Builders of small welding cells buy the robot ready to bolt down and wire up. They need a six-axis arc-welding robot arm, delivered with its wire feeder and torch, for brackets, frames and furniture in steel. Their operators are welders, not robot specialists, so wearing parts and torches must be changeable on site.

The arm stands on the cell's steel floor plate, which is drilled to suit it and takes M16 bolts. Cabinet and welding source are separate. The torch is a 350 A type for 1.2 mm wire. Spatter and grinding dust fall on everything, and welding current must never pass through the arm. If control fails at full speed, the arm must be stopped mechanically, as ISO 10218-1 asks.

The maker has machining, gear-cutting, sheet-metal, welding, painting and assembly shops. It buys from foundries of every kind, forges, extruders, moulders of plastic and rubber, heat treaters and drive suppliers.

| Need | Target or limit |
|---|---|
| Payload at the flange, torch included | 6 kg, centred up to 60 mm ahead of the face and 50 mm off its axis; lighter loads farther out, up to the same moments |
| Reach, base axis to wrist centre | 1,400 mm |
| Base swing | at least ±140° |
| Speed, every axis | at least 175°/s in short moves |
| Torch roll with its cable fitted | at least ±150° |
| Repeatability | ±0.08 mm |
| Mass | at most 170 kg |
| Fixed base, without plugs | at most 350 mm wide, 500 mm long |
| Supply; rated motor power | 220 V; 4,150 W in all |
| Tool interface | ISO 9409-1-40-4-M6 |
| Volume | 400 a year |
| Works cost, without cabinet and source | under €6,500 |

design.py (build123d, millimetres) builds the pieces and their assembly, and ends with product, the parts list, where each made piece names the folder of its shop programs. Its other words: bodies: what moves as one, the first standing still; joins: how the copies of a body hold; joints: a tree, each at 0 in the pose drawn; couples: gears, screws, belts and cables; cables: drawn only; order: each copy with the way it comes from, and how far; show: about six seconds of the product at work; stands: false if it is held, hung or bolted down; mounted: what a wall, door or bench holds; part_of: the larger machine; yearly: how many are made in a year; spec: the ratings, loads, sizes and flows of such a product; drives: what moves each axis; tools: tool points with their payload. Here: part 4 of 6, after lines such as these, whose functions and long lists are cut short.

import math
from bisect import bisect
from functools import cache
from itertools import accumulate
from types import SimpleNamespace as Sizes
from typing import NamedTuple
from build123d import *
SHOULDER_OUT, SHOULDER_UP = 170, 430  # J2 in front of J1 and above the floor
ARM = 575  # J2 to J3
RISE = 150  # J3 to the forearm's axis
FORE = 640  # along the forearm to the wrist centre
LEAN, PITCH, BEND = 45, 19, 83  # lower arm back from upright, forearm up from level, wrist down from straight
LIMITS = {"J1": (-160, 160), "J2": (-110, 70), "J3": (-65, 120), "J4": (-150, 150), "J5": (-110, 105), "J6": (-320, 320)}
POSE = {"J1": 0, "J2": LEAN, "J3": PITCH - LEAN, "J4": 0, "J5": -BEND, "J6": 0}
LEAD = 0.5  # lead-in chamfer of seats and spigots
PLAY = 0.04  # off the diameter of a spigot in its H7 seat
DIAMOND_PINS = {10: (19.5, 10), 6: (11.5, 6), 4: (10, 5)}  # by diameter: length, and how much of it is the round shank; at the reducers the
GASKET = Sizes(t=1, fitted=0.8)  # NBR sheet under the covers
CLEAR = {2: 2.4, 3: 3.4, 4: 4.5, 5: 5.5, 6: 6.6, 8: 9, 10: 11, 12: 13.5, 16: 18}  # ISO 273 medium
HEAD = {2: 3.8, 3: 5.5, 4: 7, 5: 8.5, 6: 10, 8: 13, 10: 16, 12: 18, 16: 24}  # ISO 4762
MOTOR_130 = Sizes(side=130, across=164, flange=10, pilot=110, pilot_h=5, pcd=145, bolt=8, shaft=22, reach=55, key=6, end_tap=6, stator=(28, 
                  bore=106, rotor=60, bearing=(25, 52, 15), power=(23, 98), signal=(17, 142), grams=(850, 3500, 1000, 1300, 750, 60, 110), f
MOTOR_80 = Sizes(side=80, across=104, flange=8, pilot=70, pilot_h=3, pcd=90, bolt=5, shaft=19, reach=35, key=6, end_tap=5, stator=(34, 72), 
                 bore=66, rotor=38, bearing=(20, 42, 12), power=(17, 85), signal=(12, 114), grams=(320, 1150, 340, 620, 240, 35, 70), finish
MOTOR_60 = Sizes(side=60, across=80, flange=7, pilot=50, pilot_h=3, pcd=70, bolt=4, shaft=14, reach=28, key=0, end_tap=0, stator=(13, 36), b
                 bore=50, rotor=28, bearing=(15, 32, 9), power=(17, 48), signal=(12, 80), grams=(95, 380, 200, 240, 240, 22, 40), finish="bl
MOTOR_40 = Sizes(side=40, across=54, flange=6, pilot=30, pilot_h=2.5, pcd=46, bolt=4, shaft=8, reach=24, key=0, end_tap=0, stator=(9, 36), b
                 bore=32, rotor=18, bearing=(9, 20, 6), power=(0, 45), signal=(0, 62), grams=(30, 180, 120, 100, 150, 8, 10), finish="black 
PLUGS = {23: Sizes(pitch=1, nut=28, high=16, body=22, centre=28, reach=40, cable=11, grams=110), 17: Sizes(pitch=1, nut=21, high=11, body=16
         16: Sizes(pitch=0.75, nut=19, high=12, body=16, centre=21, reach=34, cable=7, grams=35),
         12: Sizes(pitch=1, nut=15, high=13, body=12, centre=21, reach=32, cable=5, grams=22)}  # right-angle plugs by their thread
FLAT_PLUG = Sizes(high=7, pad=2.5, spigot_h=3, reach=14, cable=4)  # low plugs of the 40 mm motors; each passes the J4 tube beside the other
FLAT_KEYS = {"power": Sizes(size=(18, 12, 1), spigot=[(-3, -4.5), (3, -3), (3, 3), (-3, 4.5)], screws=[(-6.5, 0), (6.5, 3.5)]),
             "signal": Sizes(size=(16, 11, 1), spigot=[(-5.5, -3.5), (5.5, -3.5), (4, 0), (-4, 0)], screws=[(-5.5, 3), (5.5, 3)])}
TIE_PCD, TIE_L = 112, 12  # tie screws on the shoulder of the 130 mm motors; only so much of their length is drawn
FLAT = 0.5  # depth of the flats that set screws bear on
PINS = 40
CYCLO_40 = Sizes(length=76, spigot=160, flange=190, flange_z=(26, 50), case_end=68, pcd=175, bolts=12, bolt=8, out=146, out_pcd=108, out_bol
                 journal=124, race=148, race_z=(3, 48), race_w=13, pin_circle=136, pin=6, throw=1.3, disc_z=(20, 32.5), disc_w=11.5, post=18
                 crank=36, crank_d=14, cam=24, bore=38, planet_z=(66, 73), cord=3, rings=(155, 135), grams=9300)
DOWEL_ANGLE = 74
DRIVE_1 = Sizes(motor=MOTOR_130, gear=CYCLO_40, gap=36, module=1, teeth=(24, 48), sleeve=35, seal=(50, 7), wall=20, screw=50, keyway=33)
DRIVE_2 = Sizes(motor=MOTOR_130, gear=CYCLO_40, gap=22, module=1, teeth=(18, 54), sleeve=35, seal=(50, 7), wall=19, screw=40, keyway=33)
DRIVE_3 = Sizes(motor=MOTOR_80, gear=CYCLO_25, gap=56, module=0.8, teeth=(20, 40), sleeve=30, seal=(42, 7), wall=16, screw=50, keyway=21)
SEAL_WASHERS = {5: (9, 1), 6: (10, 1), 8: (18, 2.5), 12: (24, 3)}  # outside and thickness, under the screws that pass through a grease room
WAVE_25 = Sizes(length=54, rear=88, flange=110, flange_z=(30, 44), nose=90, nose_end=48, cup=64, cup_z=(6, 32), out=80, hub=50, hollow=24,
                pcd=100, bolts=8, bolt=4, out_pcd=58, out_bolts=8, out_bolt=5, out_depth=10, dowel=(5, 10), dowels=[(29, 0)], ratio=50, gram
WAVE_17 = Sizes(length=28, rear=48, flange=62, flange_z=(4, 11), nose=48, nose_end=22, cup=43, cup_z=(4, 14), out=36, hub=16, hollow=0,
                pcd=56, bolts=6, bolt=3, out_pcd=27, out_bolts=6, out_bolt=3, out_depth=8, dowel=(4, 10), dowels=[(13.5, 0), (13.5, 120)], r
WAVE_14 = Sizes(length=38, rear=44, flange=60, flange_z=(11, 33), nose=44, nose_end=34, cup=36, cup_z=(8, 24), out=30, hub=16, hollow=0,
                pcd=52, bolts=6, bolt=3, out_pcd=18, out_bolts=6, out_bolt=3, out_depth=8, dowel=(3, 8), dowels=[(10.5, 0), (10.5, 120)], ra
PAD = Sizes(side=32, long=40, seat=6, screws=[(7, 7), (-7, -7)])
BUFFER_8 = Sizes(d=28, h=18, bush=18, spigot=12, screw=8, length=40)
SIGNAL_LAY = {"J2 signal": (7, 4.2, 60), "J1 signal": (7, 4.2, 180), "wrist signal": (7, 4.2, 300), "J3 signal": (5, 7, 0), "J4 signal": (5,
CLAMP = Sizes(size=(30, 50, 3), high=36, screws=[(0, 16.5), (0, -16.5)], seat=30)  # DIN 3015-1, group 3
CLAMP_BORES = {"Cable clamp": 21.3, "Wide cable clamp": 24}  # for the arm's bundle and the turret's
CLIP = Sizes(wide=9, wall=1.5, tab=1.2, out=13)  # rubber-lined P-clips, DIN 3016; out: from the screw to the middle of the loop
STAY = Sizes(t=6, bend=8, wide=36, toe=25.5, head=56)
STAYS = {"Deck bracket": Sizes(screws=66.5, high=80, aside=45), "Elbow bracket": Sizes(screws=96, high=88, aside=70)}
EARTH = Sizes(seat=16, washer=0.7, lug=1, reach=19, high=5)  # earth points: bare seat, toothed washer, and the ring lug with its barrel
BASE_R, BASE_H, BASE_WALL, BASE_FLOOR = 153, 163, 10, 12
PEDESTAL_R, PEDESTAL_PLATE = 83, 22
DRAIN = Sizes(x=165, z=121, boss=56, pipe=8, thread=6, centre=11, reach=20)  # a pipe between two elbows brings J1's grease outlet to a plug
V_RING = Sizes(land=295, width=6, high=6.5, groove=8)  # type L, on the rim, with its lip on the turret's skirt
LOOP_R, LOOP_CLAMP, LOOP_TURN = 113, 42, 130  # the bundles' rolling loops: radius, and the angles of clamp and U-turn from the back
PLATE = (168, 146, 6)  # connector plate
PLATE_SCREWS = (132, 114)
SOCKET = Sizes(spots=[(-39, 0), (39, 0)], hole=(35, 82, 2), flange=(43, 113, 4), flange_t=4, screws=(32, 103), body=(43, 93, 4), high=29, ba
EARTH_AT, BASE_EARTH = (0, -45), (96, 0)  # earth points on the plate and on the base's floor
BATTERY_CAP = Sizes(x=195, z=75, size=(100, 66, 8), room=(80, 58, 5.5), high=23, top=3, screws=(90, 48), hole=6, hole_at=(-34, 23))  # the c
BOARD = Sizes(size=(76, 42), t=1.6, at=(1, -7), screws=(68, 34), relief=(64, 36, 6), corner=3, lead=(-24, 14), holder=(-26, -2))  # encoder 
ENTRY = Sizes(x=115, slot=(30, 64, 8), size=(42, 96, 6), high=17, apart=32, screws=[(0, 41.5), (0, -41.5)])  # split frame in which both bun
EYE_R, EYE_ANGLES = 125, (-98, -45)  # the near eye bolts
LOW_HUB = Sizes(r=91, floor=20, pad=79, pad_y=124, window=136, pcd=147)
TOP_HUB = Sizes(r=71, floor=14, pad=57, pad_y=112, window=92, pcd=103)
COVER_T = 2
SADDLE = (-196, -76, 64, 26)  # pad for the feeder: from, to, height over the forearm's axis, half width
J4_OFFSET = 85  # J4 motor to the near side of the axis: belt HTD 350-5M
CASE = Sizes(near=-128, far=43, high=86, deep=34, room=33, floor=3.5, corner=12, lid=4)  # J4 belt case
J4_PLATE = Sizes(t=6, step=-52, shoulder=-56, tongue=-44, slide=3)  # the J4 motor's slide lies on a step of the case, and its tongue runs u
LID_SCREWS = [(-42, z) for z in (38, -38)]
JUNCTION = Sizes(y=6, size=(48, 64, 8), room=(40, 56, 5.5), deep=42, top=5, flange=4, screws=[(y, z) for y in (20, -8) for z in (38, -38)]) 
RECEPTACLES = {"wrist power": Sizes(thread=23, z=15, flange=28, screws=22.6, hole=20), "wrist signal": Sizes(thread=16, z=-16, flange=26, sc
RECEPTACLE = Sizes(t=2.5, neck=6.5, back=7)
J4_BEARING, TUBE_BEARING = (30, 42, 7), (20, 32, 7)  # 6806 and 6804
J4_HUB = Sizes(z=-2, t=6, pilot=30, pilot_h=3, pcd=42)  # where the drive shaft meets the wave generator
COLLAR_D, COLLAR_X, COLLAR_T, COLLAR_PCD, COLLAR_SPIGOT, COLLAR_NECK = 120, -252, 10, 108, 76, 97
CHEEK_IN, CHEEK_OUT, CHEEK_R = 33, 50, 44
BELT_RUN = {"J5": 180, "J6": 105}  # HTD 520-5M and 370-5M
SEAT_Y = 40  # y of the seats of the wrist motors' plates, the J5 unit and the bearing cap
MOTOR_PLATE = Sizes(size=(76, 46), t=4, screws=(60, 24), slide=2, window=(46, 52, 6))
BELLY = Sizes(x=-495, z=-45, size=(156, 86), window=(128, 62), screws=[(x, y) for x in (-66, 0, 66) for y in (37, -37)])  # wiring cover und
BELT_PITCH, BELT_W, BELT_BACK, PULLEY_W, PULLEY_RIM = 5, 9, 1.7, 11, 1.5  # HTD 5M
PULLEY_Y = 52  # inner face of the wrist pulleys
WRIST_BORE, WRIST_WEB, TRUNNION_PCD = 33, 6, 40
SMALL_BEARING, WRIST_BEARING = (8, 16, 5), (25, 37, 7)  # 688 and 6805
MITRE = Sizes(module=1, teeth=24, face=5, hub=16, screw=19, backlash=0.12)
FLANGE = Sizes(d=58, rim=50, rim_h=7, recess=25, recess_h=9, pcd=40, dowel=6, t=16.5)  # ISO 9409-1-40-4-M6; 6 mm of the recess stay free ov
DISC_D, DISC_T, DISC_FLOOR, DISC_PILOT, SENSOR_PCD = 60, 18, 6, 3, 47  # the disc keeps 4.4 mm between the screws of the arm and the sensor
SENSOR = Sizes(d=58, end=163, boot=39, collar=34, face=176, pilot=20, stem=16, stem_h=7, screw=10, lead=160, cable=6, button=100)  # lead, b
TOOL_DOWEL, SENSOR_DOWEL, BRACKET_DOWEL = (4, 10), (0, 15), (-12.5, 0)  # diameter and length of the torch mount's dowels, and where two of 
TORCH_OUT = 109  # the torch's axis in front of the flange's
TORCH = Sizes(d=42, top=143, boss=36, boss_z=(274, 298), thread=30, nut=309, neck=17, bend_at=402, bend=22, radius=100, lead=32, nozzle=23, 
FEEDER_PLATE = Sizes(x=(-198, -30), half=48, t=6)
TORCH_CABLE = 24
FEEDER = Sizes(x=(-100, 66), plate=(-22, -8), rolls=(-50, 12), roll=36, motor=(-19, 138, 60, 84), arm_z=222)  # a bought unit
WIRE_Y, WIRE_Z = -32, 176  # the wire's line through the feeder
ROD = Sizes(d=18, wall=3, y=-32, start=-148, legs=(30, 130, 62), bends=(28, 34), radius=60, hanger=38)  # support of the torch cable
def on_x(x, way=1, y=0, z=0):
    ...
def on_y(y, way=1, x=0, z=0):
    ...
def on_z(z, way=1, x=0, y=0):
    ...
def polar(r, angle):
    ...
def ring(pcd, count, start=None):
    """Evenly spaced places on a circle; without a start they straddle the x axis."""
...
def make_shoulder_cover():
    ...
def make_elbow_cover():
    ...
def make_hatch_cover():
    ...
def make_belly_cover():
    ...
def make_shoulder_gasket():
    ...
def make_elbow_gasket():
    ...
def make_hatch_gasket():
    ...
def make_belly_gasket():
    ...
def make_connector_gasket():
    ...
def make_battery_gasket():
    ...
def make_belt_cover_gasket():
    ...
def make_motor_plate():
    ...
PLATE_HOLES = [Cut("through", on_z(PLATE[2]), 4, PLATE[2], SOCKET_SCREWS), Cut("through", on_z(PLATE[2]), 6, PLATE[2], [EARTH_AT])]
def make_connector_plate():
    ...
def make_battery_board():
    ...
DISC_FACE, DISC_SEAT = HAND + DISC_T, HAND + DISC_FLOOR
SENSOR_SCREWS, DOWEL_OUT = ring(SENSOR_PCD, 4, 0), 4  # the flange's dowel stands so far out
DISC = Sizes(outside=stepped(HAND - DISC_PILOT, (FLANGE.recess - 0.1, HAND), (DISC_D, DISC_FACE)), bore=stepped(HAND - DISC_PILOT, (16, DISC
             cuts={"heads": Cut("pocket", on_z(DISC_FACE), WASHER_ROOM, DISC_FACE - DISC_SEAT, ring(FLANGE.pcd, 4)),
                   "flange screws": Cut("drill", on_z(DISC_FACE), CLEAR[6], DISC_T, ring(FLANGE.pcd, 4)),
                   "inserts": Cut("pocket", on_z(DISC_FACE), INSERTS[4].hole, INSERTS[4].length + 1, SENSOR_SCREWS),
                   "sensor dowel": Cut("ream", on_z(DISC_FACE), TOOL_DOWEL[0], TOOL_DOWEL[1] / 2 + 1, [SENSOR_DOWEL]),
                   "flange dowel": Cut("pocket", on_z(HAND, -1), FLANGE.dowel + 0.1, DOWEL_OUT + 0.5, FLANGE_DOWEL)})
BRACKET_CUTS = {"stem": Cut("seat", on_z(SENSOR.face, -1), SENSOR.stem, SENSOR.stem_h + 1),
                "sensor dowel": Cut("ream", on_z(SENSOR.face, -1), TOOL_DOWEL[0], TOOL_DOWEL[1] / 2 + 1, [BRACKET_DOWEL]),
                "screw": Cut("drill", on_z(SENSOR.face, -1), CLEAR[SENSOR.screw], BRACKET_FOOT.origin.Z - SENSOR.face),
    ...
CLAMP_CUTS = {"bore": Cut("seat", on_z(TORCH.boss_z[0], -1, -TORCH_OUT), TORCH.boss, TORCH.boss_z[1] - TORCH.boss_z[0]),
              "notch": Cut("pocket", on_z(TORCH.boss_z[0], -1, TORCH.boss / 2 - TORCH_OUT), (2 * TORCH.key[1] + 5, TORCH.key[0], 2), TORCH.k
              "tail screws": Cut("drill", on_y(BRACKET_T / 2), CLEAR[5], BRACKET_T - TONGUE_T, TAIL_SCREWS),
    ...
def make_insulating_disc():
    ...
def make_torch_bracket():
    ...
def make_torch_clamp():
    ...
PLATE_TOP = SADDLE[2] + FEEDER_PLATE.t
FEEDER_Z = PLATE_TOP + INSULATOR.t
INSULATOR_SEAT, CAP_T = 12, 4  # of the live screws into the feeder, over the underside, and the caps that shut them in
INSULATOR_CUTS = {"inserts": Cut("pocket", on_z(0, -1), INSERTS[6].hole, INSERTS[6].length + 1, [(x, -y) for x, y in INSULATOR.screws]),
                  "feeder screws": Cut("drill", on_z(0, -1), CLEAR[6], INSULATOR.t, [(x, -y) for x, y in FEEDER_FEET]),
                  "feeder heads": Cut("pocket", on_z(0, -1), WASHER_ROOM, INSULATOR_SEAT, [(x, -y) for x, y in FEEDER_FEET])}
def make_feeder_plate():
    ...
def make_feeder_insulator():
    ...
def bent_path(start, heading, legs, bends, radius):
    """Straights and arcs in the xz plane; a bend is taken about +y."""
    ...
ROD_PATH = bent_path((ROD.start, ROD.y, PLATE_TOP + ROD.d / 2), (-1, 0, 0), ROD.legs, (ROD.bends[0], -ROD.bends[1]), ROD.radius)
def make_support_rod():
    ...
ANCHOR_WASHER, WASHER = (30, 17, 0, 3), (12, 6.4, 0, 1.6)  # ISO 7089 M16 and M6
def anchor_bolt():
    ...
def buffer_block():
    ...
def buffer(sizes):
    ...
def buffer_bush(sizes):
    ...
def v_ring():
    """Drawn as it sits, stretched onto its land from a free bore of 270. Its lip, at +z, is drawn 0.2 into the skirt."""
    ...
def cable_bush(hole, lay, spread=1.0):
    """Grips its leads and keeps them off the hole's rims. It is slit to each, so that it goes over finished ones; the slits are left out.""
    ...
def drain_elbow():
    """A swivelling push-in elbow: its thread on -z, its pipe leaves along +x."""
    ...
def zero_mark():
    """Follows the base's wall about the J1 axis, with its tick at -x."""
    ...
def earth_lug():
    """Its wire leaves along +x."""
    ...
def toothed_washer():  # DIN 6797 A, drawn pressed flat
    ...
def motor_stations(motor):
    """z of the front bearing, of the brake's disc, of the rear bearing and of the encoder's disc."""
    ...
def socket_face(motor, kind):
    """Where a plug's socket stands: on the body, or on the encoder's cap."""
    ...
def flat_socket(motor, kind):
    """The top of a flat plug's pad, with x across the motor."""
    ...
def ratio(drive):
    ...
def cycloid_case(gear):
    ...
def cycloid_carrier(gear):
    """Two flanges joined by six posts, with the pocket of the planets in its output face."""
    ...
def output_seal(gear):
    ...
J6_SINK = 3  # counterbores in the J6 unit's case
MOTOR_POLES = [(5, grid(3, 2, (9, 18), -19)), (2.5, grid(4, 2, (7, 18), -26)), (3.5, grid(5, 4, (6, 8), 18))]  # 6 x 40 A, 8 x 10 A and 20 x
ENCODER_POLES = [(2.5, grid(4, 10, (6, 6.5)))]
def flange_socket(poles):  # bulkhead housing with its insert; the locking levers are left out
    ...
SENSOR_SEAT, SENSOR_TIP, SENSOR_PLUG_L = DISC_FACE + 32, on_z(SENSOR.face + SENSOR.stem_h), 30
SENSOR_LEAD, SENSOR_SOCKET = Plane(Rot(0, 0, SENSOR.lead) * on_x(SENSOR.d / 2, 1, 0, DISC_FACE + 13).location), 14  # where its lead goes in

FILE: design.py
def sensor_body():
    """Its flange has a stem, a dowel hole and a central thread for the torch bracket."""
    start, deep = DISC_FACE - DISC_PILOT + LEAD, TOOL_DOWEL[1] / 2 + 1
    steps = stepped(start, (SENSOR.pilot - 0.1, DISC_FACE), (SENSOR.d, SENSOR.end), (SENSOR.collar, SENSOR.face), (SENSOR.stem - 0.02, SENSOR_TIP.origin.Z))
    with BuildPart() as body:
        add(turned([(0, start), *steps, (0, SENSOR_TIP.origin.Z)]))
        machine([Cut("tap", SENSOR_TIP, SENSOR.screw, 2 * SENSOR.screw), Cut("drill", SENSOR_LEAD, SENSOR.cable + 0.2, SENSOR_SOCKET),
                 Cut("drill", on_z(SENSOR.face), TOOL_DOWEL[0] + 0.02, deep, [BRACKET_DOWEL]), Cut("face", on_z(DISC_FACE), TOOL_DOWEL[0] + 0.02, deep, [SENSOR_DOWEL])])
        machine([Cut("drill", on_z(SENSOR.end), CLEAR[4], SENSOR.end - DISC_FACE, SENSOR_SCREWS), Cut("drill", on_z(SENSOR.end), HEAD[4] + 0.6, SENSOR.end - SENSOR_SEAT, SENSOR_SCREWS)])
    return body.part


def sensor_boot():
    r, z, top = SENSOR.boot / 2, SENSOR.end, SENSOR.face
    return turned([(SENSOR.collar / 2, z), (r, z), (r, z + 3), (r - 1.3, z + 5), (r, z + 8, 2), (r - 1.3, top - 1), (SENSOR.collar / 2, top - 1)])


def sensor_plug():
    """A block that saddles the sensor, with the lead's gland."""
    with BuildPart() as plug:
        extrude(on_z(-5) * oblong(28, 24, 3), 16)
        add(turned([(0, 0), (7, 0), (7, SENSOR_PLUG_L - 7), (5, SENSOR_PLUG_L), (0, SENSOR_PLUG_L)]))
        add(on_y(0, 1, 0, -SENSOR.d / 2).location * tube(SENSOR.d, 0, -15, 15), mode=Mode.SUBTRACT)
        machine([Cut("drill", on_z(SENSOR_PLUG_L), SENSOR.cable + 0.2, SENSOR_PLUG_L + 1)])
    return plug.part


NECK_COLLAR = (TORCH.nut - 4, TORCH.nut - 2)  # which the nut draws onto the torch body

def torch_body():
    """The key under its shoulder clocks the bent neck in the clamp."""
    r, (z0, z1), (wide, out, long) = TORCH.d / 2, TORCH.boss_z, TORCH.key
    with BuildPart() as body:
        add(turned([(3, TORCH.top), (r - 4, TORCH.top), (r, TORCH.top + 6, 6), (r, z0 - 32), (r + 2, z0 - 26), (r + 2, z0, 2), (TORCH.boss / 2, z0), (TORCH.boss / 2, z1),
                    (TORCH.thread / 2, z1), (TORCH.thread / 2, NECK_COLLAR[0]), (TORCH.neck / 2, NECK_COLLAR[0]), (TORCH.neck / 2, z0 + 6), (3, z0 + 6)]))
        extrude(on_z(z0 - 1, 1, TORCH.boss / 2) * oblong(2 * out, wide - PLAY, 0.5), long + 1)
    return body.part


def push_button(d):
    return turned([(0, 0), (d / 2, 0), (d / 2, 3, 1.5), (0, 3)])


def air_nipple():
    """The capped blow-out connection on the torch's rear face; it leans forward, clear of the cable."""
    with BuildPart() as nipple:
        add(turned([(0, 0), (2, 0), (2, 5), (0, 5)]))
        add(Pos(0, 0, 3) * Rot(0, -45, 0) * turned([(0, 0), (2.5, 0), (5, 5), (5, 10), (7, 10), (7, 24, 2), (0, 24)]))
    return nipple.part


def torch_guard():
    return drafted(on_z(0), oblong(12, 56, 5), 7, 3)


def neck_nut():
    return turned([(TORCH.thread / 2, TORCH.boss_z[1] + 1), (18, TORCH.boss_z[1] + 1), (18, TORCH.nut, 2), (TORCH.neck / 2, TORCH.nut), (TORCH.neck / 2, NECK_COLLAR[1]), (TORCH.thread / 2, NECK_COLLAR[1])])


NECK_TANGENT = TORCH.radius * math.tan(math.radians(TORCH.bend / 2))
NECK_PATH = bent_path((0, 0, TORCH.boss_z[0] + 6), (0, 0, 1), (TORCH.bend_at - NECK_TANGENT - TORCH.boss_z[0] - 6, TORCH.lead - NECK_TANGENT), (TORCH.bend,), TORCH.radius)
NECK_END = Pos(0, 0, TORCH.bend_at) * Rot(0, TORCH.bend, 0) * Pos(0, 0, TORCH.lead)
NOZZLE_THREAD, HOLDER_L, TIP_L = 14, 32, 22


def swan_neck():
    """With the tip holder, whose six holes let the gas into the nozzle."""
    with BuildPart() as neck:
        with BuildSketch(on_z(TORCH.boss_z[0] + 6)):
            Circle(TORCH.neck / 2)
            Circle(3, mode=Mode.SUBTRACT)
        sweep(path=NECK_PATH)
        add(tube(TORCH.thread - 4, 6, *NECK_COLLAR))
        add(NECK_END * turned([(3, 0), (NOZZLE_THREAD / 2, 0), (NOZZLE_THREAD / 2, 12), (5.5, 12), (5.5, HOLDER_L), (3, HOLDER_L)]))
        add([NECK_END * Rot(0, 0, 60 * k) * on_x(0, 1, 0, 18).location * tube(1.5, 0, -6, 6) for k in range(3)], mode=Mode.SUBTRACT)
    return neck.part


def contact_tip():
    return turned([(0.7, HOLDER_L - 7), (3, HOLDER_L - 7), (3, HOLDER_L), (4, HOLDER_L), (4, HOLDER_L + TIP_L - 6), (2, HOLDER_L + TIP_L), (0.7, HOLDER_L + TIP_L)])


def gas_nozzle():
    r, end = TORCH.nozzle / 2, TORCH.nozzle_l
    return turned([(NOZZLE_THREAD / 2, 0), (r - 1, 0), (r, 1), (r, end - 14), (r - 2, end), (r - 3.5, end), (r - 2, end - 14), (r - 2, 12), (NOZZLE_THREAD / 2, 12)])


# ================================================================ wire feeder, in the forearm's frame
ROLL_FACE, ROLL_SPOTS = on_y(FEEDER.plate[0], -1, 0, WIRE_Z), [(x, way * (FEEDER.roll / 2 + 0.55)) for x in FEEDER.rolls for way in (1, -1)]
ROLL_PIN, MOTOR_SPIGOT, KNOB_STUD = 10, 24, 6


def headed_pin(d, length):
    """A pin with a retaining head, toward -z."""
    return turned([(0, 0), (d / 2, 0), (d / 2, 2 - length), (d / 2 + 1.5, 2 - length), (d / 2 + 1.5, -length), (0, -length)])


def feeder_frame():
    (x0, x1), (near, far), top = FEEDER.x, FEEDER.plate, FEEDER.arm_z
    with BuildPart() as frame:
        extrude(on_z(FEEDER_Z) * oblong(72, 58, 5, x0 + 36, -3), 12)
        extrude(on_y(far, -1) * outline([(x0, FEEDER_Z + 6), (x0 + 72, FEEDER_Z + 6), (x0 + 72, FEEDER_Z + 14), (x1 - 26, FEEDER_Z + 14, 14), (x1, WIRE_Z - 16, 10), (x1, top - 14, 6), (x0, top - 24, 6)]), far - near)
        for x, w in ((x0 + 12, 24), (sum(FEEDER.rolls) / 2, 16), (x1 - 12, 24)):  # wire guides
            extrude(on_y(near, -1, x, WIRE_Z) * oblong(w, 14 if w < 20 else 32, 3), 22)
        add(on_y(near, -1, *FEEDER.motor[:2]).location * turned([(0, 0), (15, 0), (15, 20, 3), (0, 20)]))  # guard of the drive gear
        extrude(on_y(WIRE_Y + 8, -1) * outline([(x1 - 18, WIRE_Z + 14), (x1 - 2, WIRE_Z + 14), (x1 - 2, top + 5, 8), (x0 + 42, top + 16, 2), (x0 + 42, top + 4, 2), (x1 - 18, top - 5, 4)]), 16)  # pressure arm
        add(on_x(x1, 1, WIRE_Y, WIRE_Z).location * tube(14, 0, 0, 12))
        add(on_x(x0 + 42, 1, WIRE_Y, top + 10).location * headed_pin(KNOB_STUD, 16))
        with Locations(ROLL_FACE), Locations(*ROLL_SPOTS):
            add(headed_pin(ROLL_PIN, 11), mode=Mode.SUBTRACT)
        add(on_y(far, 1, *FEEDER.motor[:2]).location * headed_pin(MOTOR_SPIGOT, 6), mode=Mode.SUBTRACT)
        machine([Cut("tap", on_z(FEEDER_Z, -1), 6, 8, INSULATOR_CUTS["feeder heads"].spots), Cut("drill", on_x(x1 + 12, 1, WIRE_Y, WIRE_Z), 3, x1 - x0 + 12)])
    return frame.part


def feed_roll():
    r = FEEDER.roll / 2
    return turned([(0, 0), (r - 1, 0), (r - 1, 5), (r, 5), (r, 9.3), (r - 0.7, 10), (r, 10.7), (r, 15), (7, 15), (7, 20, 1.5), (0, 20)]) + headed_pin(ROLL_PIN, 11)


def feeder_motor():
    d, length = FEEDER.motor[2:]
    return turned([(0, 0), (d / 2 + 3, 0), (d / 2 + 3, 22, 2), (d / 2, 22), (d / 2, length, 5), (0, length)]) + headed_pin(MOTOR_SPIGOT, 6)


def pressure_knob():
    return turned([(0, 0), (8, 0), (11, 4), (11, 46, 5), (0, 46)]) - Rot(180, 0, 0) * headed_pin(KNOB_STUD, 16)


def torch_connector():
    return turned([(1.5, 0), (17, 0), (17, 22), (19, 22), (19, 36, 2), (TORCH_CABLE / 2 + 1, 44), (1.5, 44)])


HANGER_W = 14


def cable_hanger():  # a split clip, drawn closed and without its screw
    with BuildPart() as hanger:
        with BuildSketch():
            Circle(ROD.d / 2 + 4)
            with Locations((0, ROD.hanger)):
                Circle(TORCH_CABLE / 2 + 5)
            Rectangle(8, ROD.hanger, align=(Align.CENTER, Align.MIN))
            Circle(ROD.d / 2, mode=Mode.SUBTRACT)
            with Locations((0, ROD.hanger)):
                Circle(TORCH_CABLE / 2 + 1, mode=Mode.SUBTRACT)
        extrude(amount=HANGER_W / 2, both=True)
    return hanger.part


# ================================================================ where each copy sits
SHOULDER = Pos(-SHOULDER_OUT, 0, SHOULDER_UP) * Rot(0, LEAN, 0)
ELBOW = SHOULDER * Pos(0, 0, ARM) * Rot(0, PITCH - LEAN, 0)
FOREARM = ELBOW * Pos(0, 0, RISE)
WRIST = FOREARM * Pos(-FORE, 0, 0) * Rot(0, 90 - BEND, 0)
FLOOR, FLIP = Location(), Rot(180, 0, 0)
TOOL = WRIST * FLIP


class Copy(NamedTuple):
    name: str
    piece: str
    job: str
    body: str
    place: Location


COPIES, JOINTS, COUPLES, JOINS = [], [], [], []


def fit(piece, body, *places, job=None):
    """Lists copies of a piece on a body. The order of assembly and the joins call them by their job."""
    for place in places:
        COPIES.append(Copy(f"{piece}-{len(of(piece)) + 1}", piece, job or piece, body, place))


def of(piece):
    return [copy for copy in COPIES if copy.piece == piece]


def doing(*jobs):
    return [copy for job in jobs for copy in COPIES if copy.job == job]


def one(job, k=0):
    return doing(job)[k].name


def each(piece, shape):
    return [copy.place * shape for copy in of(piece)]


def on(frame, face, spots=MIDDLE, lift=0.0):
    """Places at spots on a face of a piece that sits at frame."""
    return [frame * face.location * Pos(x, y, lift) for x, y in spots]


def over(frame, cut, lift=0.0):
    return on(frame, cut.face, cut.spots, lift)


def screws(job, m, length, body, places, kind="Screw"):
    fit(f"{kind} M{m}x{length}", body, *places, job=job)


def with_washers(job, length, body, places):
    fit("Washer M6", body, *places, job=f"{job}, washer")
    screws(job, 6, length, body, [place * Pos(0, 0, WASHER[3]) for place in places])


def sealed(job, m, length, body, places):
    fit(f"Seal washer M{m}", body, *places, job=f"{job}, washer")
    screws(job, m, length, body, [place * Pos(0, 0, SEAL_WASHERS[m][1]) for place in places])


def dowels(job, size, body, places, piece):
    """Each stands half in piece, where it is pressed."""
    fit(f"Dowel {size[0]}", body, *(place * Pos(0, 0, -size[1] / 2) for place in places), job=job)
    join("press", job, piece)


def clocking_pin(job, d, body, place, toward, piece):
    """A diamond pin, pressed into piece. toward: the angle of the line on which the other locator lies."""
    fit(f"Diamond pin {d}", body, place * Pos(0, 0, -DIAMOND_PINS[d][1]) * Rot(0, 0, toward), job=job)
    join("press", job, piece)


def point(frame, *at):
    return [round(v, 4) for v in (frame * Pos(*at)).position]


def heading(frame, *way):
    return [round(v, 6) for v in ((frame * Pos(*way)).position - frame.position).normalized()]


def hinge(name, carrier, body, frame):
    """About the frame's z. The six axes have the controller's range."""
    limits = {"range": [v - POSE[name] for v in LIMITS[name]]} if name in LIMITS else {}
    JOINTS.append({"name": name, "type": "hinge", "on": carrier, "moves": body, "at": point(frame, 0, 0, 0), "axis": heading(frame, 0, 0, 1), **limits})


def couple(follows, drive, follower, driver, **words):
    COUPLES.append({"follows": follows, "drive": drive, "between": [follower, driver], **words})


def join(kind, job, other):
    JOINS.extend([copy.name, one(other), kind] for copy in doing(job))


MOTORS, PLUG_AT = {}, {}


def round_plug(name, thread, body, place):
    PLUG_AT[name] = body, place * on_x(PLUGS[thread].reach, 1, 0, PLUGS[thread].centre).location
    fit(f"Plug M{thread}", body, place, job=f"{name} plug")


def servo(joint, motor, body, frame, plugs, screw, turn=0.0):
    """A motor with its screws and plugs. plugs: how each is swivelled on its socket. turn: of the rotor."""
    name, at, MOTORS[joint] = f"Motor {motor.side}", motor_stations(motor), motor
    for part in ("front", "stator", "housing", "brake", "encoder"):
        fit(f"{name} {part}", body, frame, job=f"{joint} motor")
    fit(f"{name} bearing", body, frame * Pos(0, 0, at.front), frame * Pos(0, 0, at.rear), job=f"{joint} motor")
    if motor is MOTOR_130:
        fit(f"{name} tie screw", body, *on(frame, on_z(-motor.body, -1), ring(TIE_PCD, 4)), job=f"{joint} motor")
    fit(f"{name} rotor", f"{joint} rotor", frame * Rot(0, 0, turn), job=f"{joint} motor")
    screws(f"{joint} motor screws", motor.bolt, screw, body, on(frame, on_z(-motor.flange, -1), ring(motor.pcd, 4)))
    for kind, swivel in zip(("power", "signal"), plugs):
        thread, job = getattr(motor, kind)[0], f"{joint} {kind} plug"
        place = frame * (socket_face if thread else flat_socket)(motor, kind).location * Rot(0, 0, swivel)
        if thread:
            round_plug(f"{joint} {kind}", thread, body, place)
        else:
            PLUG_AT[f"{joint} {kind}"] = body, place * on_x(FLAT_PLUG.reach, 1, 0, FLAT_PLUG.high / 2).location
            fit(f"Flat {kind} plug", body, place, job=job)
            screws(f"{job} screws", 2, 10, body, on(place, on_z(FLAT_PLUG.high), FLAT_KEYS[kind].screws))
    hinge(f"{joint} rotor", body, f"{joint} rotor", frame)


def cycloid_joint(joint, drive, housing, hub, axis, turn, way, cuts, hub_frame, hub_cuts, floor, out_screw):
    """Reducer, pinion and seal of J1, J2 or J3. axis: the motor's face on the housing's body. turn: of the carrier on the hub's body, as drawn;
    way: its sense as the joint moves. floor, out_screw: thickness of the hub, and length of the screws through it."""
    gear, motor, name, unit = drive.gear, drive.motor, f"Reducer {drive.gear.spigot}", f"{joint} reducer"
    case = axis * Pos(0, 0, drive.gap)
    carrier, rotor, swing = case * Rot(0, 0, turn), axis * Rot(0, 0, ratio(drive) * turn), -PINS * turn
    fit(f"{name} case", housing, case, job=unit)
    fit(f"{name} carrier", hub, carrier, job=unit)
    fit(f"{name} seal", housing, case * Pos(0, 0, gear.race_z[1] + gear.race_w + 1), job=unit)
    fit(f"{name} outer ring", housing, *(case * Pos(0, 0, z) for z in gear.race_z), job=unit)
    fit(f"{name} inner ring", hub, *(carrier * Pos(0, 0, z) for z in gear.race_z), job=unit)
    for k, side in enumerate((1, -1)):
        shaft, part = carrier * Pos(side * gear.crank, 0) * Rot(0, 0, swing), f"{joint} crank {k + 1}"
        disc, wheel = carrier * Pos(*polar(side * gear.throw, swing), gear.disc_z[k]) * Rot(0, 0, 180 * k), f"{joint} disc {k + 1}"
        fit(f"{joint} crank", part, shaft, job=unit)
        fit(f"{name} disc", wheel, disc, job=unit)
        hinge(part, hub, part, shaft * Pos(0, 0, gear.disc_z[0]))
        hinge(wheel, part, wheel, shaft * Pos(side * gear.throw, 0, gear.disc_z[k]))
        couple(wheel, joint, COPIES[-1].name, one(unit), ratio=way * PINS, unit=True)
        couple(part, wheel, COPIES[-2].name, COPIES[-1].name, ratio=-1, unit=True)
    fit(f"O-ring {gear.rings[0]}x{gear.cord}", housing, case * Pos(0, 0, gear.flange_z[0] - 3 * gear.cord), job=f"{joint} case ring")
    fit(f"O-ring {gear.rings[1]}x{gear.cord}", hub, case * Pos(0, 0, gear.length - 0.4 * gear.cord), job=f"{joint} face ring")
    fit(f"Lip seal {drive.sleeve}", housing, axis * Pos(0, 0, motor.pilot_h + 2), job=f"{joint} seal")
    fit(f"{joint} pinion", f"{joint} rotor", rotor)
    clocking_pin(f"{joint} dowel", gear.dowel, hub, *over(hub_frame, hub_cuts[f"{joint} dowel"]), -DOWEL_ANGLE, LINKS[hub])
    sealed(f"{joint} pinion screw", motor.end_tap, drive.screw, f"{joint} rotor", [rotor * Pos(0, 0, pinion_profile(drive).seat)])
    screws(f"{joint} case screws", gear.bolt, gear.flange_z[1] - gear.flange_z[0] + 2 * gear.bolt, housing, on(case, on_z(gear.flange_z[1]), ring(gear.pcd, gear.bolts)))
    sealed(f"{joint} output screws", gear.out_bolt, out_screw, hub, on(carrier, on_z(gear.length + floor), out_spots(gear)))
    fit("Grease plug", housing, *on(axis, on_z(0, -1), cuts["plug"].spots), job=f"{joint} grease inlet")
    fit("Grease plug", hub, *over(hub_frame, hub_cuts[f"{joint} plugs"])[hub == "base":], job=f"{joint} grease outlets")  # the base's first is piped out
    couple(f"{joint} rotor", f"{joint} crank 1", f"{joint} pinion-1", f"{joint} crank-1", ratio=-ratio(drive) / PINS)
    join("press", f"{joint} seal", LINKS[housing])


def wave_joint(joint, unit, housing, output, generator, frame, case_screw, link, way=1, turn=0):
    """A strain-wave unit on these three bodies, dowelled to the piece link. way: its z against the joint's axis. turn: of its output, as drawn."""
    for part, body in (("case", housing), ("output", output), ("generator", generator)):
        fit(f"{joint} reducer {part}", body, frame * Rot(0, 0, turn * (body == output)), job=f"{joint} reducer")
    screws(f"{joint} case screws", unit.bolt, case_screw[0], housing, on(frame, case_screw[1], ring(unit.pcd, unit.bolts)))
    dowels(f"{joint} dowels", unit.dowel, output, on(frame * Rot(0, 0, turn), on_z(unit.length), dowel_spots(unit)), link)
    hinge(generator, housing, generator, frame)
    couple(generator, joint, f"{joint} reducer generator-1", f"{joint} reducer output-1", ratio=-way * unit.ratio, unit=True)


def ball_bearing(size, job, place, outer, inner):
    """outer, inner: the body and the piece of each ring. The outer one is pressed into its bare seat; the shaft slides into the inner one and is set with retaining compound."""
    for part, (body, seat), kind in (("outer", outer, "press"), ("inner", inner, "glue")):
        fit(f"Bearing {size} {part} ring", body, place, job=job)
        JOINS.append([COPIES[-1].name, one(seat), kind])


def fit_pulley(piece, profile, job, body, place, length):
    fit(piece, body, place, job=job)
    screws(f"{job} screw", profile.screw, length, body, on(place, on_x(profile.d / 2 - FLAT + length, 1, 0, profile.screw_z)), "Set screw")


def buffers(job, piece, sizes, body, places):
    for part in (piece, f"{piece} bush"):
        fit(part, body, *places, job=job)
    screws(f"{job} screws", sizes.screw, sizes.length, body, [place * Pos(0, 0, sizes.h - sizes.screw) for place in places])


def buffer_blocks(joint, body, frame, seats):
    for k, seat in enumerate(seats, 1):
        fit("Buffer", body, frame * seat.location, job=f"{joint} buffer {k}")
        screws(f"{joint} buffer {k} screws", 4, 12, body, on(frame, seat, PAD.screws, PAD.seat))


def on_gasket(piece, gasket, body, face, job=None):
    """A cover and the gasket that it squeezes; returns where the cover sits."""
    fit(gasket, body, face, job=f"{job or piece} gasket")
    fit(piece, body, face * Pos(0, 0, GASKET.fitted), job=job)
    return COPIES[-1].place


def cover(name, body, face, spots):
    place = on_gasket(f"{name} cover", f"{name} gasket", body, face)
    screws(f"{name} cover screws", 4, 8, body, on(place, on_z(COVER_T), spots), "Button screw")


def bundle_clamp(job, body, place, piece="Cable clamp"):
    fit(piece, body, place, job=job)
    screws(f"{job} screws", 6, 40, body, on(place, on_z(CLAMP.seat), CLAMP.screws))


def clamp_on_bracket(piece, job, body, place):
    """Returns where the clamp sits."""
    seat = place * stay_face(STAYS[piece]).location
    fit(piece, body, place)
    screws(f"{piece} screws", 6, 16, body, on(place, on_z(STAY.t), CLAMP.screws))
    bundle_clamp(job, body, seat)
    return seat


def earth_point(job, body, place):
    """The toothed washer bites into the bare metal; the screw holds nothing else."""
    fit("Toothed washer", body, place, job=f"{job} washer")
    fit("Earth lug", body, place * Pos(0, 0, EARTH.washer), job=job)
    PLUG_AT[job] = body, COPIES[-1].place * on_x(EARTH.reach, 1, 0, EARTH.high).location
    screws(f"{job} screws", 6, 8, body, [place * Pos(0, 0, EARTH.washer + EARTH.lug)])


# ---------------------------------------------------------------- the links and their six axes
LINKS = {"base": "Base", "turret": "Turret", "lower arm": "Lower arm", "elbow": "Elbow housing", "forearm": "Forearm", "wrist": "Wrist body", "flange": "Tool flange"}
for (link, casting), frame in zip(LINKS.items(), (FLOOR, FLOOR, SHOULDER, ELBOW, FOREARM, WRIST, TOOL)):
    fit(casting, link, frame)
J4_UNIT, J5_UNIT, J6_UNIT = ELBOW * J4_AXIS.location, FOREARM * Pos(-FORE, 0) * J5_AXIS.location * Rot(0, 0, 180), TOOL * Pos(0, 0, SEAT_OUT)
hinge("J1", "base", "turret", Pos(0, 0, PEDESTAL_TOP))
hinge("J2", "turret", "lower arm", SHOULDER * on_y(LOW_HUB_Y).location)
hinge("J3", "lower arm", "elbow", ELBOW * on_y(TOP_HUB_Y).location)
hinge("J4", "elbow", "forearm", J4_UNIT * Pos(0, 0, WAVE_25.length))
hinge("J5", "forearm", "wrist", WRIST * on_y(J5_OUT_Y).location)
hinge("J6", "wrist", "flange", TOOL * Pos(0, 0, J6_FACE))

# ---------------------------------------------------------------- base
PANEL = on_gasket("Connector plate", "Connector gasket", "base", BOX_FACE.location)
BOARD_AT, BATTERY_BUSH = BOARD_FACE.location, BATTERY_FACE.location * Pos(*BATTERY_CAP.hole_at)
DRAIN_ENDS = [over(FLOOR, BASE_CUTS["J1 plugs"])[0], on_y(DRAIN.boss, -1, DRAIN.x, DRAIN.z).location * Rot(0, 0, 200)]
FLOOR_CLAMPS = {side: Rot(0, 0, side * LOOP_CLAMP) * Pos(LOOP_R, 0, BASE_FLOOR) * Rot(0, 0, side * 90) for side in (1, -1)}
fit("Anchor washer", "base", *over(FLOOR, BASE_CUTS["anchor seats"]))
fit("Anchor bolt", "base", *over(FLOOR, BASE_CUTS["anchor seats"], ANCHOR_WASHER[3]), job="anchors")
fit("Stop block", "base", STOP_SEAT.location)
screws("Stop block screws", 10, 20, "base", over(STOP_SEAT.location, STOP_CUTS["screws"]))
buffer_blocks("J1", "base", STOP_SEAT.location, J1_PAD_SEATS)
fit("V-ring", "base", Pos(0, 0, BASE_H - V_RING.width))
for piece, place in zip(CLAMP_BORES, FLOOR_CLAMPS.values()):
    bundle_clamp("floor clamps", "base", place, piece)
screws("Connector plate screws", 5, 16, "base", on(PANEL, on_z(PLATE[2]), corners(*PLATE_SCREWS)))
for piece, place in zip(("Motor connector", "Encoder connector"), on(PANEL, on_z(PLATE[2]), SOCKET.spots)):
    fit(piece, "base", place, job="connectors")
screws("connectors screws", 4, 10, "base", over(PANEL, PLATE_HOLES[0], SOCKET.flange_t))
earth_point("plate earth", "base", PANEL * Pos(*EARTH_AT) * Rot(0, 180, 90))
earth_point("base earth", "base", BASE_CUTS["earth seat"].face.location)
fit("Battery board", "base", BOARD_AT)
screws("Battery board screws", 3, 6, "base", on(BOARD_AT, on_z(BOARD.t), corners(*BOARD.screws)))
fit("Battery lead bush", "base", BATTERY_BUSH)
screws("Battery cap screws", 4, 30, "base", on(on_gasket("Battery cap", "Battery gasket", "base", BATTERY_FACE.location), on_z(BATTERY_CAP.high), corners(*BATTERY_CAP.screws)))
for job, place in zip(("outlet elbow", "wall elbow"), DRAIN_ENDS):
    fit("Drain elbow", "base", place, job=job)
    PLUG_AT[job] = "base", place * on_x(DRAIN.reach, 1, 0, DRAIN.centre).location
fit("Grease plug", "base", DRAIN_FACE.location, job="drain plug")
fit("Zero mark", "base", FLOOR)
join("glue", "Zero mark", "Base")
join("press", "Battery lead bush", "Base")
join("press", "V-ring", "Base")  # stretched over its land

# ---------------------------------------------------------------- J1 and the turret
cycloid_joint("J1", DRIVE_1, "turret", "base", J1_AXIS.location, 0, 1, J1_CUTS, FLOOR, BASE_CUTS, PEDESTAL_PLATE, 40)
servo("J1", MOTOR_130, "turret", J1_AXIS.location * Rot(0, 0, 90), (-110, -55), 20, -90)
fit("Entry frame", "turret", ENTRY_FACE.location)
screws("Entry frame screws", 5, 25, "turret", over(FLOOR, TURRET_CUTS["entry screws"], ENTRY.high))
fit("Eye bolt", "turret", *(place * Rot(0, 0, angle + 90) for place, angle in zip(over(FLOOR, TURRET_CUTS["eye seats"]), (*EYE_ANGLES, 90, 90))))
fit("Lifting plate", "turret", Rot(0, 0, 90 + sum(EYE_ANGLES) / 2))
join("glue", "Lifting plate", "Turret")
DECK_CLAMP = clamp_on_bracket("Deck bracket", "deck clamp", "turret", DECK_STAY.location)

# ---------------------------------------------------------------- J2 and the lower arm
cycloid_joint("J2", DRIVE_2, "turret", "lower arm", J2_AXIS.location, LEAN, 1, J2_CUTS, SHOULDER, ARM_CUTS, LOW_HUB.floor, 40)
servo("J2", MOTOR_130, "turret", J2_AXIS.location, (90, 90), 20, ratio(DRIVE_2) * LEAN)
buffer_blocks("J2", "turret", FLOOR, J2_PAD_SEATS)
for name, taps in (("Shoulder", "low cover"), ("Elbow", "top cover"), ("Hatch", "hatch screws")):
    cover(name, "lower arm", SHOULDER * ARM_CUTS[taps].face.location, ARM_CUTS[taps].spots)
earth_point("arm earth", "lower arm", SHOULDER * ARM_EARTH.location)
for seat in ARM_CLAMP_SEATS:
    bundle_clamp("arm clamps", "lower arm", SHOULDER * seat.location)

# ---------------------------------------------------------------- J3 and the elbow
cycloid_joint("J3", DRIVE_3, "elbow", "lower arm", ELBOW * J3_AXIS.location, LEAN - PITCH, -1, J3_CUTS, SHOULDER, ARM_CUTS, TOP_HUB.floor, 30)
servo("J3", MOTOR_80, "elbow", ELBOW * J3_AXIS.location, (-150, -120), 16, ratio(DRIVE_3) * (LEAN - PITCH))
buffers("J3 buffer", "Elbow buffer", BUFFER_8, "elbow", over(ELBOW, ELBOW_CUTS["buffer seat"]))
ELBOW_CLAMP, J3_CLIP = clamp_on_bracket("Elbow bracket", "elbow clamp", "elbow", ELBOW * ELBOW_STAY.location), ELBOW * NECK_REAR.location
fit("J3 lead clip", "elbow", J3_CLIP)
screws("J3 lead clip screws", 4, 10, "elbow", [J3_CLIP * Pos(0, 0, CLIP.tab)])

# ---------------------------------------------------------------- J4: motor, belt, hollow shaft and strain-wave unit
REAR = ELBOW * ELBOW_REAR.location
LID = REAR * Pos(0, 0, CASE.deep)
LID_TOP = LID * Pos(0, 0, CASE.lid)
fit("J4 flange", "forearm", J4_UNIT)
wave_joint("J4", WAVE_25, "elbow", "forearm", "J4 input", J4_UNIT, (20, on_z(WAVE_25.flange_z[1])), "J4 flange")
fit("J4 drive shaft", "J4 input", J4_UNIT)
screws("shaft screws", 3, 12, "J4 input", on(J4_UNIT, on_z(J4_HUB.z - J4_HUB.t, -1), DRIVE_SHAFT.holes.spots))
ball_bearing(6806, "J4 bearing", REAR * Pos(0, 0, -J4_BEARING[2]), ("elbow", "Elbow housing"), ("J4 input", "J4 drive shaft"))
fit_pulley("J4 shaft pulley", J4_SHAFT_PULLEY, "J4 driven pulley", "J4 input", REAR * Pos(0, 0, J4_HUB_L), 10)
fit("Belt case", "elbow", REAR)
screws("Belt case screws", 4, 12, "elbow", over(REAR, CASE_CUTS["screws"]))
fit("J4 motor plate", "elbow", REAR * Pos(0, 0, STEP_Z), job="J4 plate")
screws("J4 plate screws", 4, 16, "elbow", over(REAR, CASE_CUTS["plate screws"], J4_PLATE.t))
fit("Belt case lid", "elbow", LID)
screws("lid screws", 4, 10, "elbow", on(LID, on_z(CASE.lid), LID_SCREWS))
servo("J4", MOTOR_60, "elbow", LID * Pos(-J4_OFFSET, 0) * FLIP, (-80, -70), 12)
fit_pulley("J4 motor pulley", J4_MOTOR_PULLEY, "J4 pulley", "J4 rotor", REAR * Pos(-J4_OFFSET, 0, J4_HUB_L + PULLEY_W + 2) * FLIP, 10)
fit("J4 belt", "elbow", REAR * Pos(-J4_OFFSET, 0, J4_HUB_L + PULLEY_W / 2 + 1))
couple("J4 rotor", "J4 input", one("J4 pulley"), one("J4 driven pulley"), belt="J4 belt-1")
fit("Cable tube", "forearm", J4_UNIT)
ball_bearing(6804, "tube bearing", J4_UNIT * Pos(0, 0, PULLEY_END - TUBE_BEARING[2]), ("J4 input", "J4 driven pulley"), ("forearm", "Cable tube"))
fit("Wrist cable bush", "elbow", LID_TOP)
fit("Bell mouth", "forearm", J4_UNIT * Pos(0, 0, TUBE_ENDS[1]))
join("press", "Wrist cable bush", "Belt case lid")
join("press", "Bell mouth", "Cable tube")
fit("Junction box", "elbow", LID_TOP)
screws("Junction box screws", 4, 16, "elbow", on(LID_TOP, on_z(JUNCTION.flange), JUNCTION.screws))

for (name, socket), swivel in zip(RECEPTACLES.items(), (35, 20)):
    place = LID_TOP * RECEPTACLE_FACES[name].location
    fit(f"Socket M{socket.thread}", "elbow", place, job="wrist sockets")
    screws("wrist sockets screws", 3, 8, "elbow", over(LID_TOP, JUNCTION_CUTS[f"{name} screws"], RECEPTACLE.t))
    round_plug(name, socket.thread, "elbow", place * Pos(0, 0, RECEPTACLE.neck) * Rot(0, 0, swivel))
screws("J4 output screws", 5, 16, "forearm", on(J4_UNIT, on_z(J4_SCREW_SEAT), ring(WAVE_25.out_pcd, WAVE_25.out_bolts)))
dowels("collar dowel", WAVE_25.dowel, "forearm", over(J4_UNIT, J4_FLANGE.cuts["dowel"]), "J4 flange")
screws("collar screws", 5, 20, "forearm", over(J4_UNIT, J4_FLANGE.cuts["collar screws"], COLLAR_T))
join("glue", "Cable tube", "J4 flange")  # retaining compound

# ---------------------------------------------------------------- J5 and J6: two motors across the forearm, a belt under each cover
NEAR = WRIST * on_y(0, -1).location
wave_joint("J5", WAVE_17, "forearm", "wrist", "J5 input", J5_UNIT, (12, on_z(WAVE_17.flange_z[0], -1)), "Wrist body", -1, BEND - 90)
screws("J5 output screws", 3, 12, "wrist", on(J5_UNIT * Rot(0, 0, BEND - 90), on_z(WAVE_17.length + WRIST_WEB), ring(WAVE_17.out_pcd, WAVE_17.out_bolts)))
wave_joint("J6", WAVE_14, "wrist", "flange", "J6 shaft", J6_UNIT, (25, on_z(WAVE_14.flange_z[1] - J6_SINK)), "Tool flange")
screws("J6 output screws", 3, 10, "flange", over(TOOL, TOOL_FLANGE.cuts["output screws"]))
fit("Trunnion", "wrist", NEAR)
screws("trunnion screws", 3, 10, "wrist", over(NEAR, J5_TRUNNION.holes))
fit("Bearing carrier", "wrist", TOOL)
join("glue", "Bearing carrier", "Wrist body")  # retaining compound
for port in ("grease inlet", "grease outlet"):
    fit("Grease plug", "wrist", *over(WRIST, WRIST_CUTS[port], -LEAD), job=f"wrist {port}")
CAP = FOREARM * on_y(0, -1, -FORE).location
fit("Bearing cap", "forearm", CAP)
screws("cap screws", 3, 12, "forearm", over(CAP, BEARING_CAP.holes))
ball_bearing(6805, "J5 bearing", NEAR * Pos(0, 0, SEAT_OUT - WRIST_BEARING[2]), ("forearm", "Bearing cap"), ("wrist", "Trunnion"))
CROSS = NEAR * Rot(0, 0, 180 + 180 / MITRE.teeth)  # half a tooth on, to mesh
hinge("cross shaft", "wrist", "cross shaft", NEAR * Pos(0, 0, SEAT_IN))
for shaft, frame, seat in (("J6 shaft", TOOL, "Bearing carrier"), ("cross shaft", CROSS, "Trunnion")):
    fit("Gear shaft", shaft, frame, job=shaft)
    fit("Mitre gear", shaft, frame, job=f"{shaft} gear")
    screws(f"{shaft} gear screw", 3, 4, shaft, on(frame, on_x(SMALL_BEARING[0] / 2 - FLAT + 4, 1, 0, MITRE.screw)), "Set screw")
    for end, z in (("inner", SEAT_IN), ("outer", SEAT_OUT - SMALL_BEARING[2])):
        ball_bearing(688, f"{shaft} {end} bearing", frame * Pos(0, 0, z), ("wrist", seat), (shaft, shaft))
couple("cross shaft", "J6 shaft", one("cross shaft gear"), one("J6 shaft gear"), ratio=-1)
for joint, way in BELT_SIDE.items():
    side, driven = FOREARM * on_y(0, way, BELT_RUN[joint] - FORE).location, {"J5": "J5 input", "J6": "cross shaft"}[joint]
    mount = side * Pos(0, 0, SEAT_Y) * Rot(0, 0, 90 * way)
    fit("Motor plate", "forearm", side * Pos(0, 0, SEAT_Y), job=f"{joint} plate")
    screws(f"{joint} plate screws", 4, 10, "forearm", on(side, on_z(SEAT_Y + MOTOR_PLATE.t), corners(*MOTOR_PLATE.screws)))
    servo(joint, MOTOR_40, "forearm", mount, (0, 0), 10)
    fit_pulley("Wrist pulley", WRIST_PULLEY, f"{joint} pulley", f"{joint} rotor", mount * Pos(0, 0, PULLEY_Y + PULLEY_RIM + PULLEY_W - SEAT_Y) * FLIP, 6)
    fit_pulley("Wrist pulley", WRIST_PULLEY, f"{joint} driven pulley", driven, (side * Pos(-BELT_RUN[joint], 0) * Rot(0, 0, 180) if way > 0 else CROSS) * Pos(0, 0, PULLEY_Y), 6)
    fit(f"{joint} belt", "forearm", side * Pos(-BELT_RUN[joint], 0, PULLEY_Y + (PULLEY_RIM + PULLEY_W) / 2))
    couple(f"{joint} rotor", driven, one(f"{joint} pulley"), one(f"{joint} driven pulley"), belt=f"{joint} belt-1")
    outside = on_gasket("Belt cover", "Belt cover gasket", "forearm", FOREARM * on_y(way * CHEEK_OUT, way, COVER_X).location, f"{joint} cover")
    screws(f"{joint} cover screws", 4, 20, "forearm", over(outside, COVER_CUTS["heads"]))
WRIST_CLIP = FOREARM * EAR_FACE.location * Pos(0, 0, CLIP.tab) * Rot(0, 180, 0)  # its loop lies beside the ear
fit("Wrist lead clip", "forearm", WRIST_CLIP)
screws("Wrist lead clip screws", 4, 10, "forearm", over(FOREARM, FOREARM_CUTS["clip screw"], CLIP.tab))
cover("Belly", "forearm", FOREARM * BELLY_FACE.location, BELLY.screws)

# ---------------------------------------------------------------- welding gear
TORCH_AT = TOOL * Pos(-TORCH_OUT, 0)
fit("Dowel 6", "flange", *over(TOOL, TOOL_FLANGE.cuts["dowel"], DOWEL_OUT - 10), job="flange dowel")
join("press", "flange dowel", "Tool flange")
for piece in ("Insulating disc", "Torch bracket", "Torch clamp"):
    fit(piece, "flange", TOOL)
with_washers("disc screws", 16, "flange", on(TOOL, on_z(DISC_SEAT), ring(FLANGE.pcd, 4)))
fit("Insert M4", "flange", *over(TOOL, DISC.cuts["inserts"]))
dowels("sensor dowel", TOOL_DOWEL, "flange", over(TOOL, DISC.cuts["sensor dowel"]), "Insulating disc")
for piece, place in (("Collision sensor", TOOL), ("Sensor boot", TOOL), ("Sensor plug", TOOL * SENSOR_LEAD.location),
                     ("Sensor button", TOOL * Rot(0, 0, SENSOR.button) * on_x(SENSOR.d / 2, 1, 0, DISC_FACE + 9).location)):
    fit(piece, "flange", place, job="sensor")
screws("sensor screws", 4, 40, "flange", on(TOOL, on_z(SENSOR_SEAT), SENSOR_SCREWS))
dowels("bracket dowel", TOOL_DOWEL, "flange", over(TOOL, BRACKET_CUTS["sensor dowel"]), "Torch bracket")
screws("bracket screw", SENSOR.screw, 25, "flange", over(TOOL, BRACKET_CUTS["head"]))
dowels("tail dowel", TOOL_DOWEL, "flange", over(TOOL, BRACKET_CUTS["clamp dowel"]), "Torch bracket")
clocking_pin("tail pin", TOOL_DOWEL[0], "flange", *over(TOOL, BRACKET_CUTS["clamp pin"]), 90, "Torch bracket")
screws("tail screws", 5, 25, "flange", over(TOOL, CLAMP_CUTS["tail screws"]))
screws("pinch screws", 5, 20, "flange", over(TOOL, CLAMP_CUTS["pinch holes"]))
fit("Torch body", "flange", TORCH_AT, job="torch")
fit("Inch button", "flange", TORCH_AT * on_y(TORCH.d / 2, 1, 0, TORCH.top + 68).location, job="torch")
fit("Switch guard", "flange", TORCH_AT * on_x(-TORCH.d / 2, -1, 0, TORCH.top + 66).location, job="torch")
fit("Air nipple", "flange", TORCH_AT * on_z(TORCH.top, -1, -TORCH_CABLE / 2 - 3).location, job="torch")
fit("Swan neck", "flange", TORCH_AT, job="neck")
fit("Neck nut", "flange", TORCH_AT, job="neck")
fit("Contact tip", "flange", TORCH_AT * NECK_END)
fit("Gas nozzle", "flange", TORCH_AT * NECK_END)
join("clamp", "Torch clamp", "torch")
fit("Feeder plate", "elbow", FOREARM * Pos(0, 0, SADDLE[2]))
fit("Support rod", "elbow", FOREARM)
screws("saddle screws", 6, 16, "elbow", over(ELBOW, ELBOW_CUTS["saddle screws"], FEEDER_PLATE.t))
HANGER = FOREARM * Plane(ROD_PATH @ 1 - ROD_PATH % 1 * HANGER_W, x_dir=(0, -1, 0), z_dir=ROD_PATH % 1).location
fit("Cable hanger", "elbow", HANGER)
join("weld", "Support rod", "Feeder plate")
join("clamp", "Cable hanger", "Support rod")
BLOCK = FOREARM * Pos(0, 0, PLATE_TOP)
fit("Feeder insulator", "elbow", BLOCK)
fit("Insert M6", "elbow", *over(BLOCK, INSULATOR_CUTS["inserts"]))
screws("insulator screws", 6, 16, "elbow", over(BLOCK, INSULATOR_CUTS["inserts"], FEEDER_PLATE.t))
with_washers("feeder screws", 16, "elbow", over(BLOCK, INSULATOR_CUTS["feeder heads"], -INSULATOR_SEAT))
fit("Insulating cap", "elbow", *over(BLOCK, INSULATOR_CUTS["feeder heads"]))
join("press", "Insulating cap", "Feeder insulator")
EURO = FOREARM * on_x(FEEDER.x[0], -1, WIRE_Y, WIRE_Z).location
FEED_MOTOR = FOREARM * on_y(FEEDER.plate[1], 1, *FEEDER.motor[:2]).location
fit("Feeder frame", "elbow", FOREARM, job="feeder")
fit("Feed roll", "elbow", *on(FOREARM, ROLL_FACE, ROLL_SPOTS), job="feeder")
fit("Feeder motor", "elbow", FEED_MOTOR, job="feeder")
fit("Pressure knob", "elbow", FOREARM * on_x(FEEDER.x[0] + 42, -1, WIRE_Y, FEEDER.arm_z + 10).location, job="feeder")
fit("Torch connector", "elbow", EURO, job="feeder")

if __name__ == "__main__":
    assembly = Compound(children=[
        *each("Base", make_base()),  # Base
        *each("Turret", make_turret()),  # Turret
        *each("Lower arm", make_lower_arm()),  # Lower arm
        *each("Elbow housing", make_elbow_housing()),  # Elbow housing
        *each("Forearm", make_forearm()),  # Forearm
        *each("Wrist body", make_wrist_body()),  # Wrist body
        *each("Tool flange", make_tool_flange()),  # Tool flange
        *each("Connector plate", make_connector_plate()),  # Connector plate
        *each("Battery board", make_battery_board()),  # Battery board
        *each("Battery cap", make_battery_cap()),  # Battery cap
        *each("Stop block", make_stop_block()),  # Stop block
        *each("Deck bracket", make_harness_bracket(STAYS["Deck bracket"])),  # Deck bracket
        *each("Elbow bracket", make_harness_bracket(STAYS["Elbow bracket"])),  # Elbow bracket
        *each("J1 pinion", make_j1_pinion()),  # J1 pinion
        *each("J2 pinion", make_j2_pinion()),  # J2 pinion
        *each("Shoulder cover", make_shoulder_cover()),  # Shoulder cover
        *each("Elbow cover", make_elbow_cover()),  # Elbow cover
        *each("Hatch cover", make_hatch_cover()),  # Hatch cover
        *each("J3 pinion", make_j3_pinion()),  # J3 pinion
        *each("J4 drive shaft", make_j4_drive_shaft()),  # J4 drive shaft
        *each("J4 shaft pulley", make_j4_shaft_pulley()),  # J4 shaft pulley
        *each("Belt case", make_belt_case()),  # Belt case
        *each("Belt case lid", make_belt_case_lid()),  # Belt case lid
        *each("Junction box", make_junction_box()),  # Junction box
        *each("J4 motor plate", make_j4_motor_plate()),  # J4 motor plate
        *each("J4 motor pulley", make_j4_motor_pulley()),  # J4 motor pulley
        *each("J4 flange", make_j4_flange()),  # J4 flange
        *each("Cable tube", make_cable_tube()),  # Cable tube
        *each("Trunnion", make_trunnion()),  # Trunnion
        *each("Bearing carrier", make_bearing_carrier()),  # Bearing carrier
        *each("Bearing cap", make_bearing_cap()),  # Bearing cap
        *each("Gear shaft", make_gear_shaft()),  # Gear shaft
        *each("Motor plate", make_motor_plate()),  # Motor plate
        *each("Wrist pulley", make_wrist_pulley()),  # Wrist pulley
        *each("Belt cover", make_belt_cover()),  # Belt cover
        *each("Belly cover", make_belly_cover()),  # Belly cover
        *each("Insulating disc", make_insulating_disc()),  # Insulating disc
        *each("Torch bracket", make_torch_bracket()),  # Torch bracket
        *each("Torch clamp", make_torch_clamp()),  # Torch clamp
        *each("Feeder plate", make_feeder_plate()),  # Feeder plate
        *each("Support rod", make_support_rod()),  # Support rod
        *each("Feeder insulator", make_feeder_insulator()),  # Feeder insulator
        *each("Connector gasket", make_connector_gasket()),  # Connector gasket
        *each("Battery gasket", make_battery_gasket()),  # Battery gasket
        *each("Shoulder gasket", make_shoulder_gasket()),  # Shoulder gasket
        *each("Elbow gasket", make_elbow_gasket()),  # Elbow gasket
        *each("Hatch gasket", make_hatch_gasket()),  # Hatch gasket
        *each("Belly gasket", make_belly_gasket()),  # Belly gasket
        *each("Belt cover gasket", make_belt_cover_gasket()),  # Belt cover gasket
        *each("Anchor washer", tube(*ANCHOR_WASHER)),  # Anchor washer
        *each("Anchor bolt", anchor_bolt()),  # Anchor bolt
        *each("Buffer", buffer_block()),  # Buffer
        *each("Elbow buffer", buffer(BUFFER_8)),  # Elbow buffer
        *each("Elbow buffer bush", buffer_bush(BUFFER_8)),  # Elbow buffer bush
        *each("V-ring", v_ring()),  # V-ring
        *each("Motor connector", flange_socket(MOTOR_POLES)),  # Motor connector
        *each("Encoder connector", flange_socket(ENCODER_POLES)),  # Encoder connector
        *each("Earth lug", earth_lug()),  # Earth lug
        *each("Toothed washer", toothed_washer()),  # Toothed washer
        *each("Washer M6", tube(*WASHER)),  # Washer M6
        *each("Battery lead bush", cable_bush(BATTERY_CAP.hole, {"battery": SIGNAL_LAY["battery"]}, 0)),  # Battery lead bush
        *each("Drain elbow", drain_elbow()),  # Drain elbow
        *each("Zero mark", zero_mark()),  # Zero mark
        *each("Reducer 160 case", cycloid_case(CYCLO_40)),  # Reducer 160 case
        *each("Reducer 160 carrier", cycloid_carrier(CYCLO_40)),  # Reducer 160 carrier
        *each("Reducer 160 seal", output_seal(CYCLO_40)),  # Reducer 160 seal
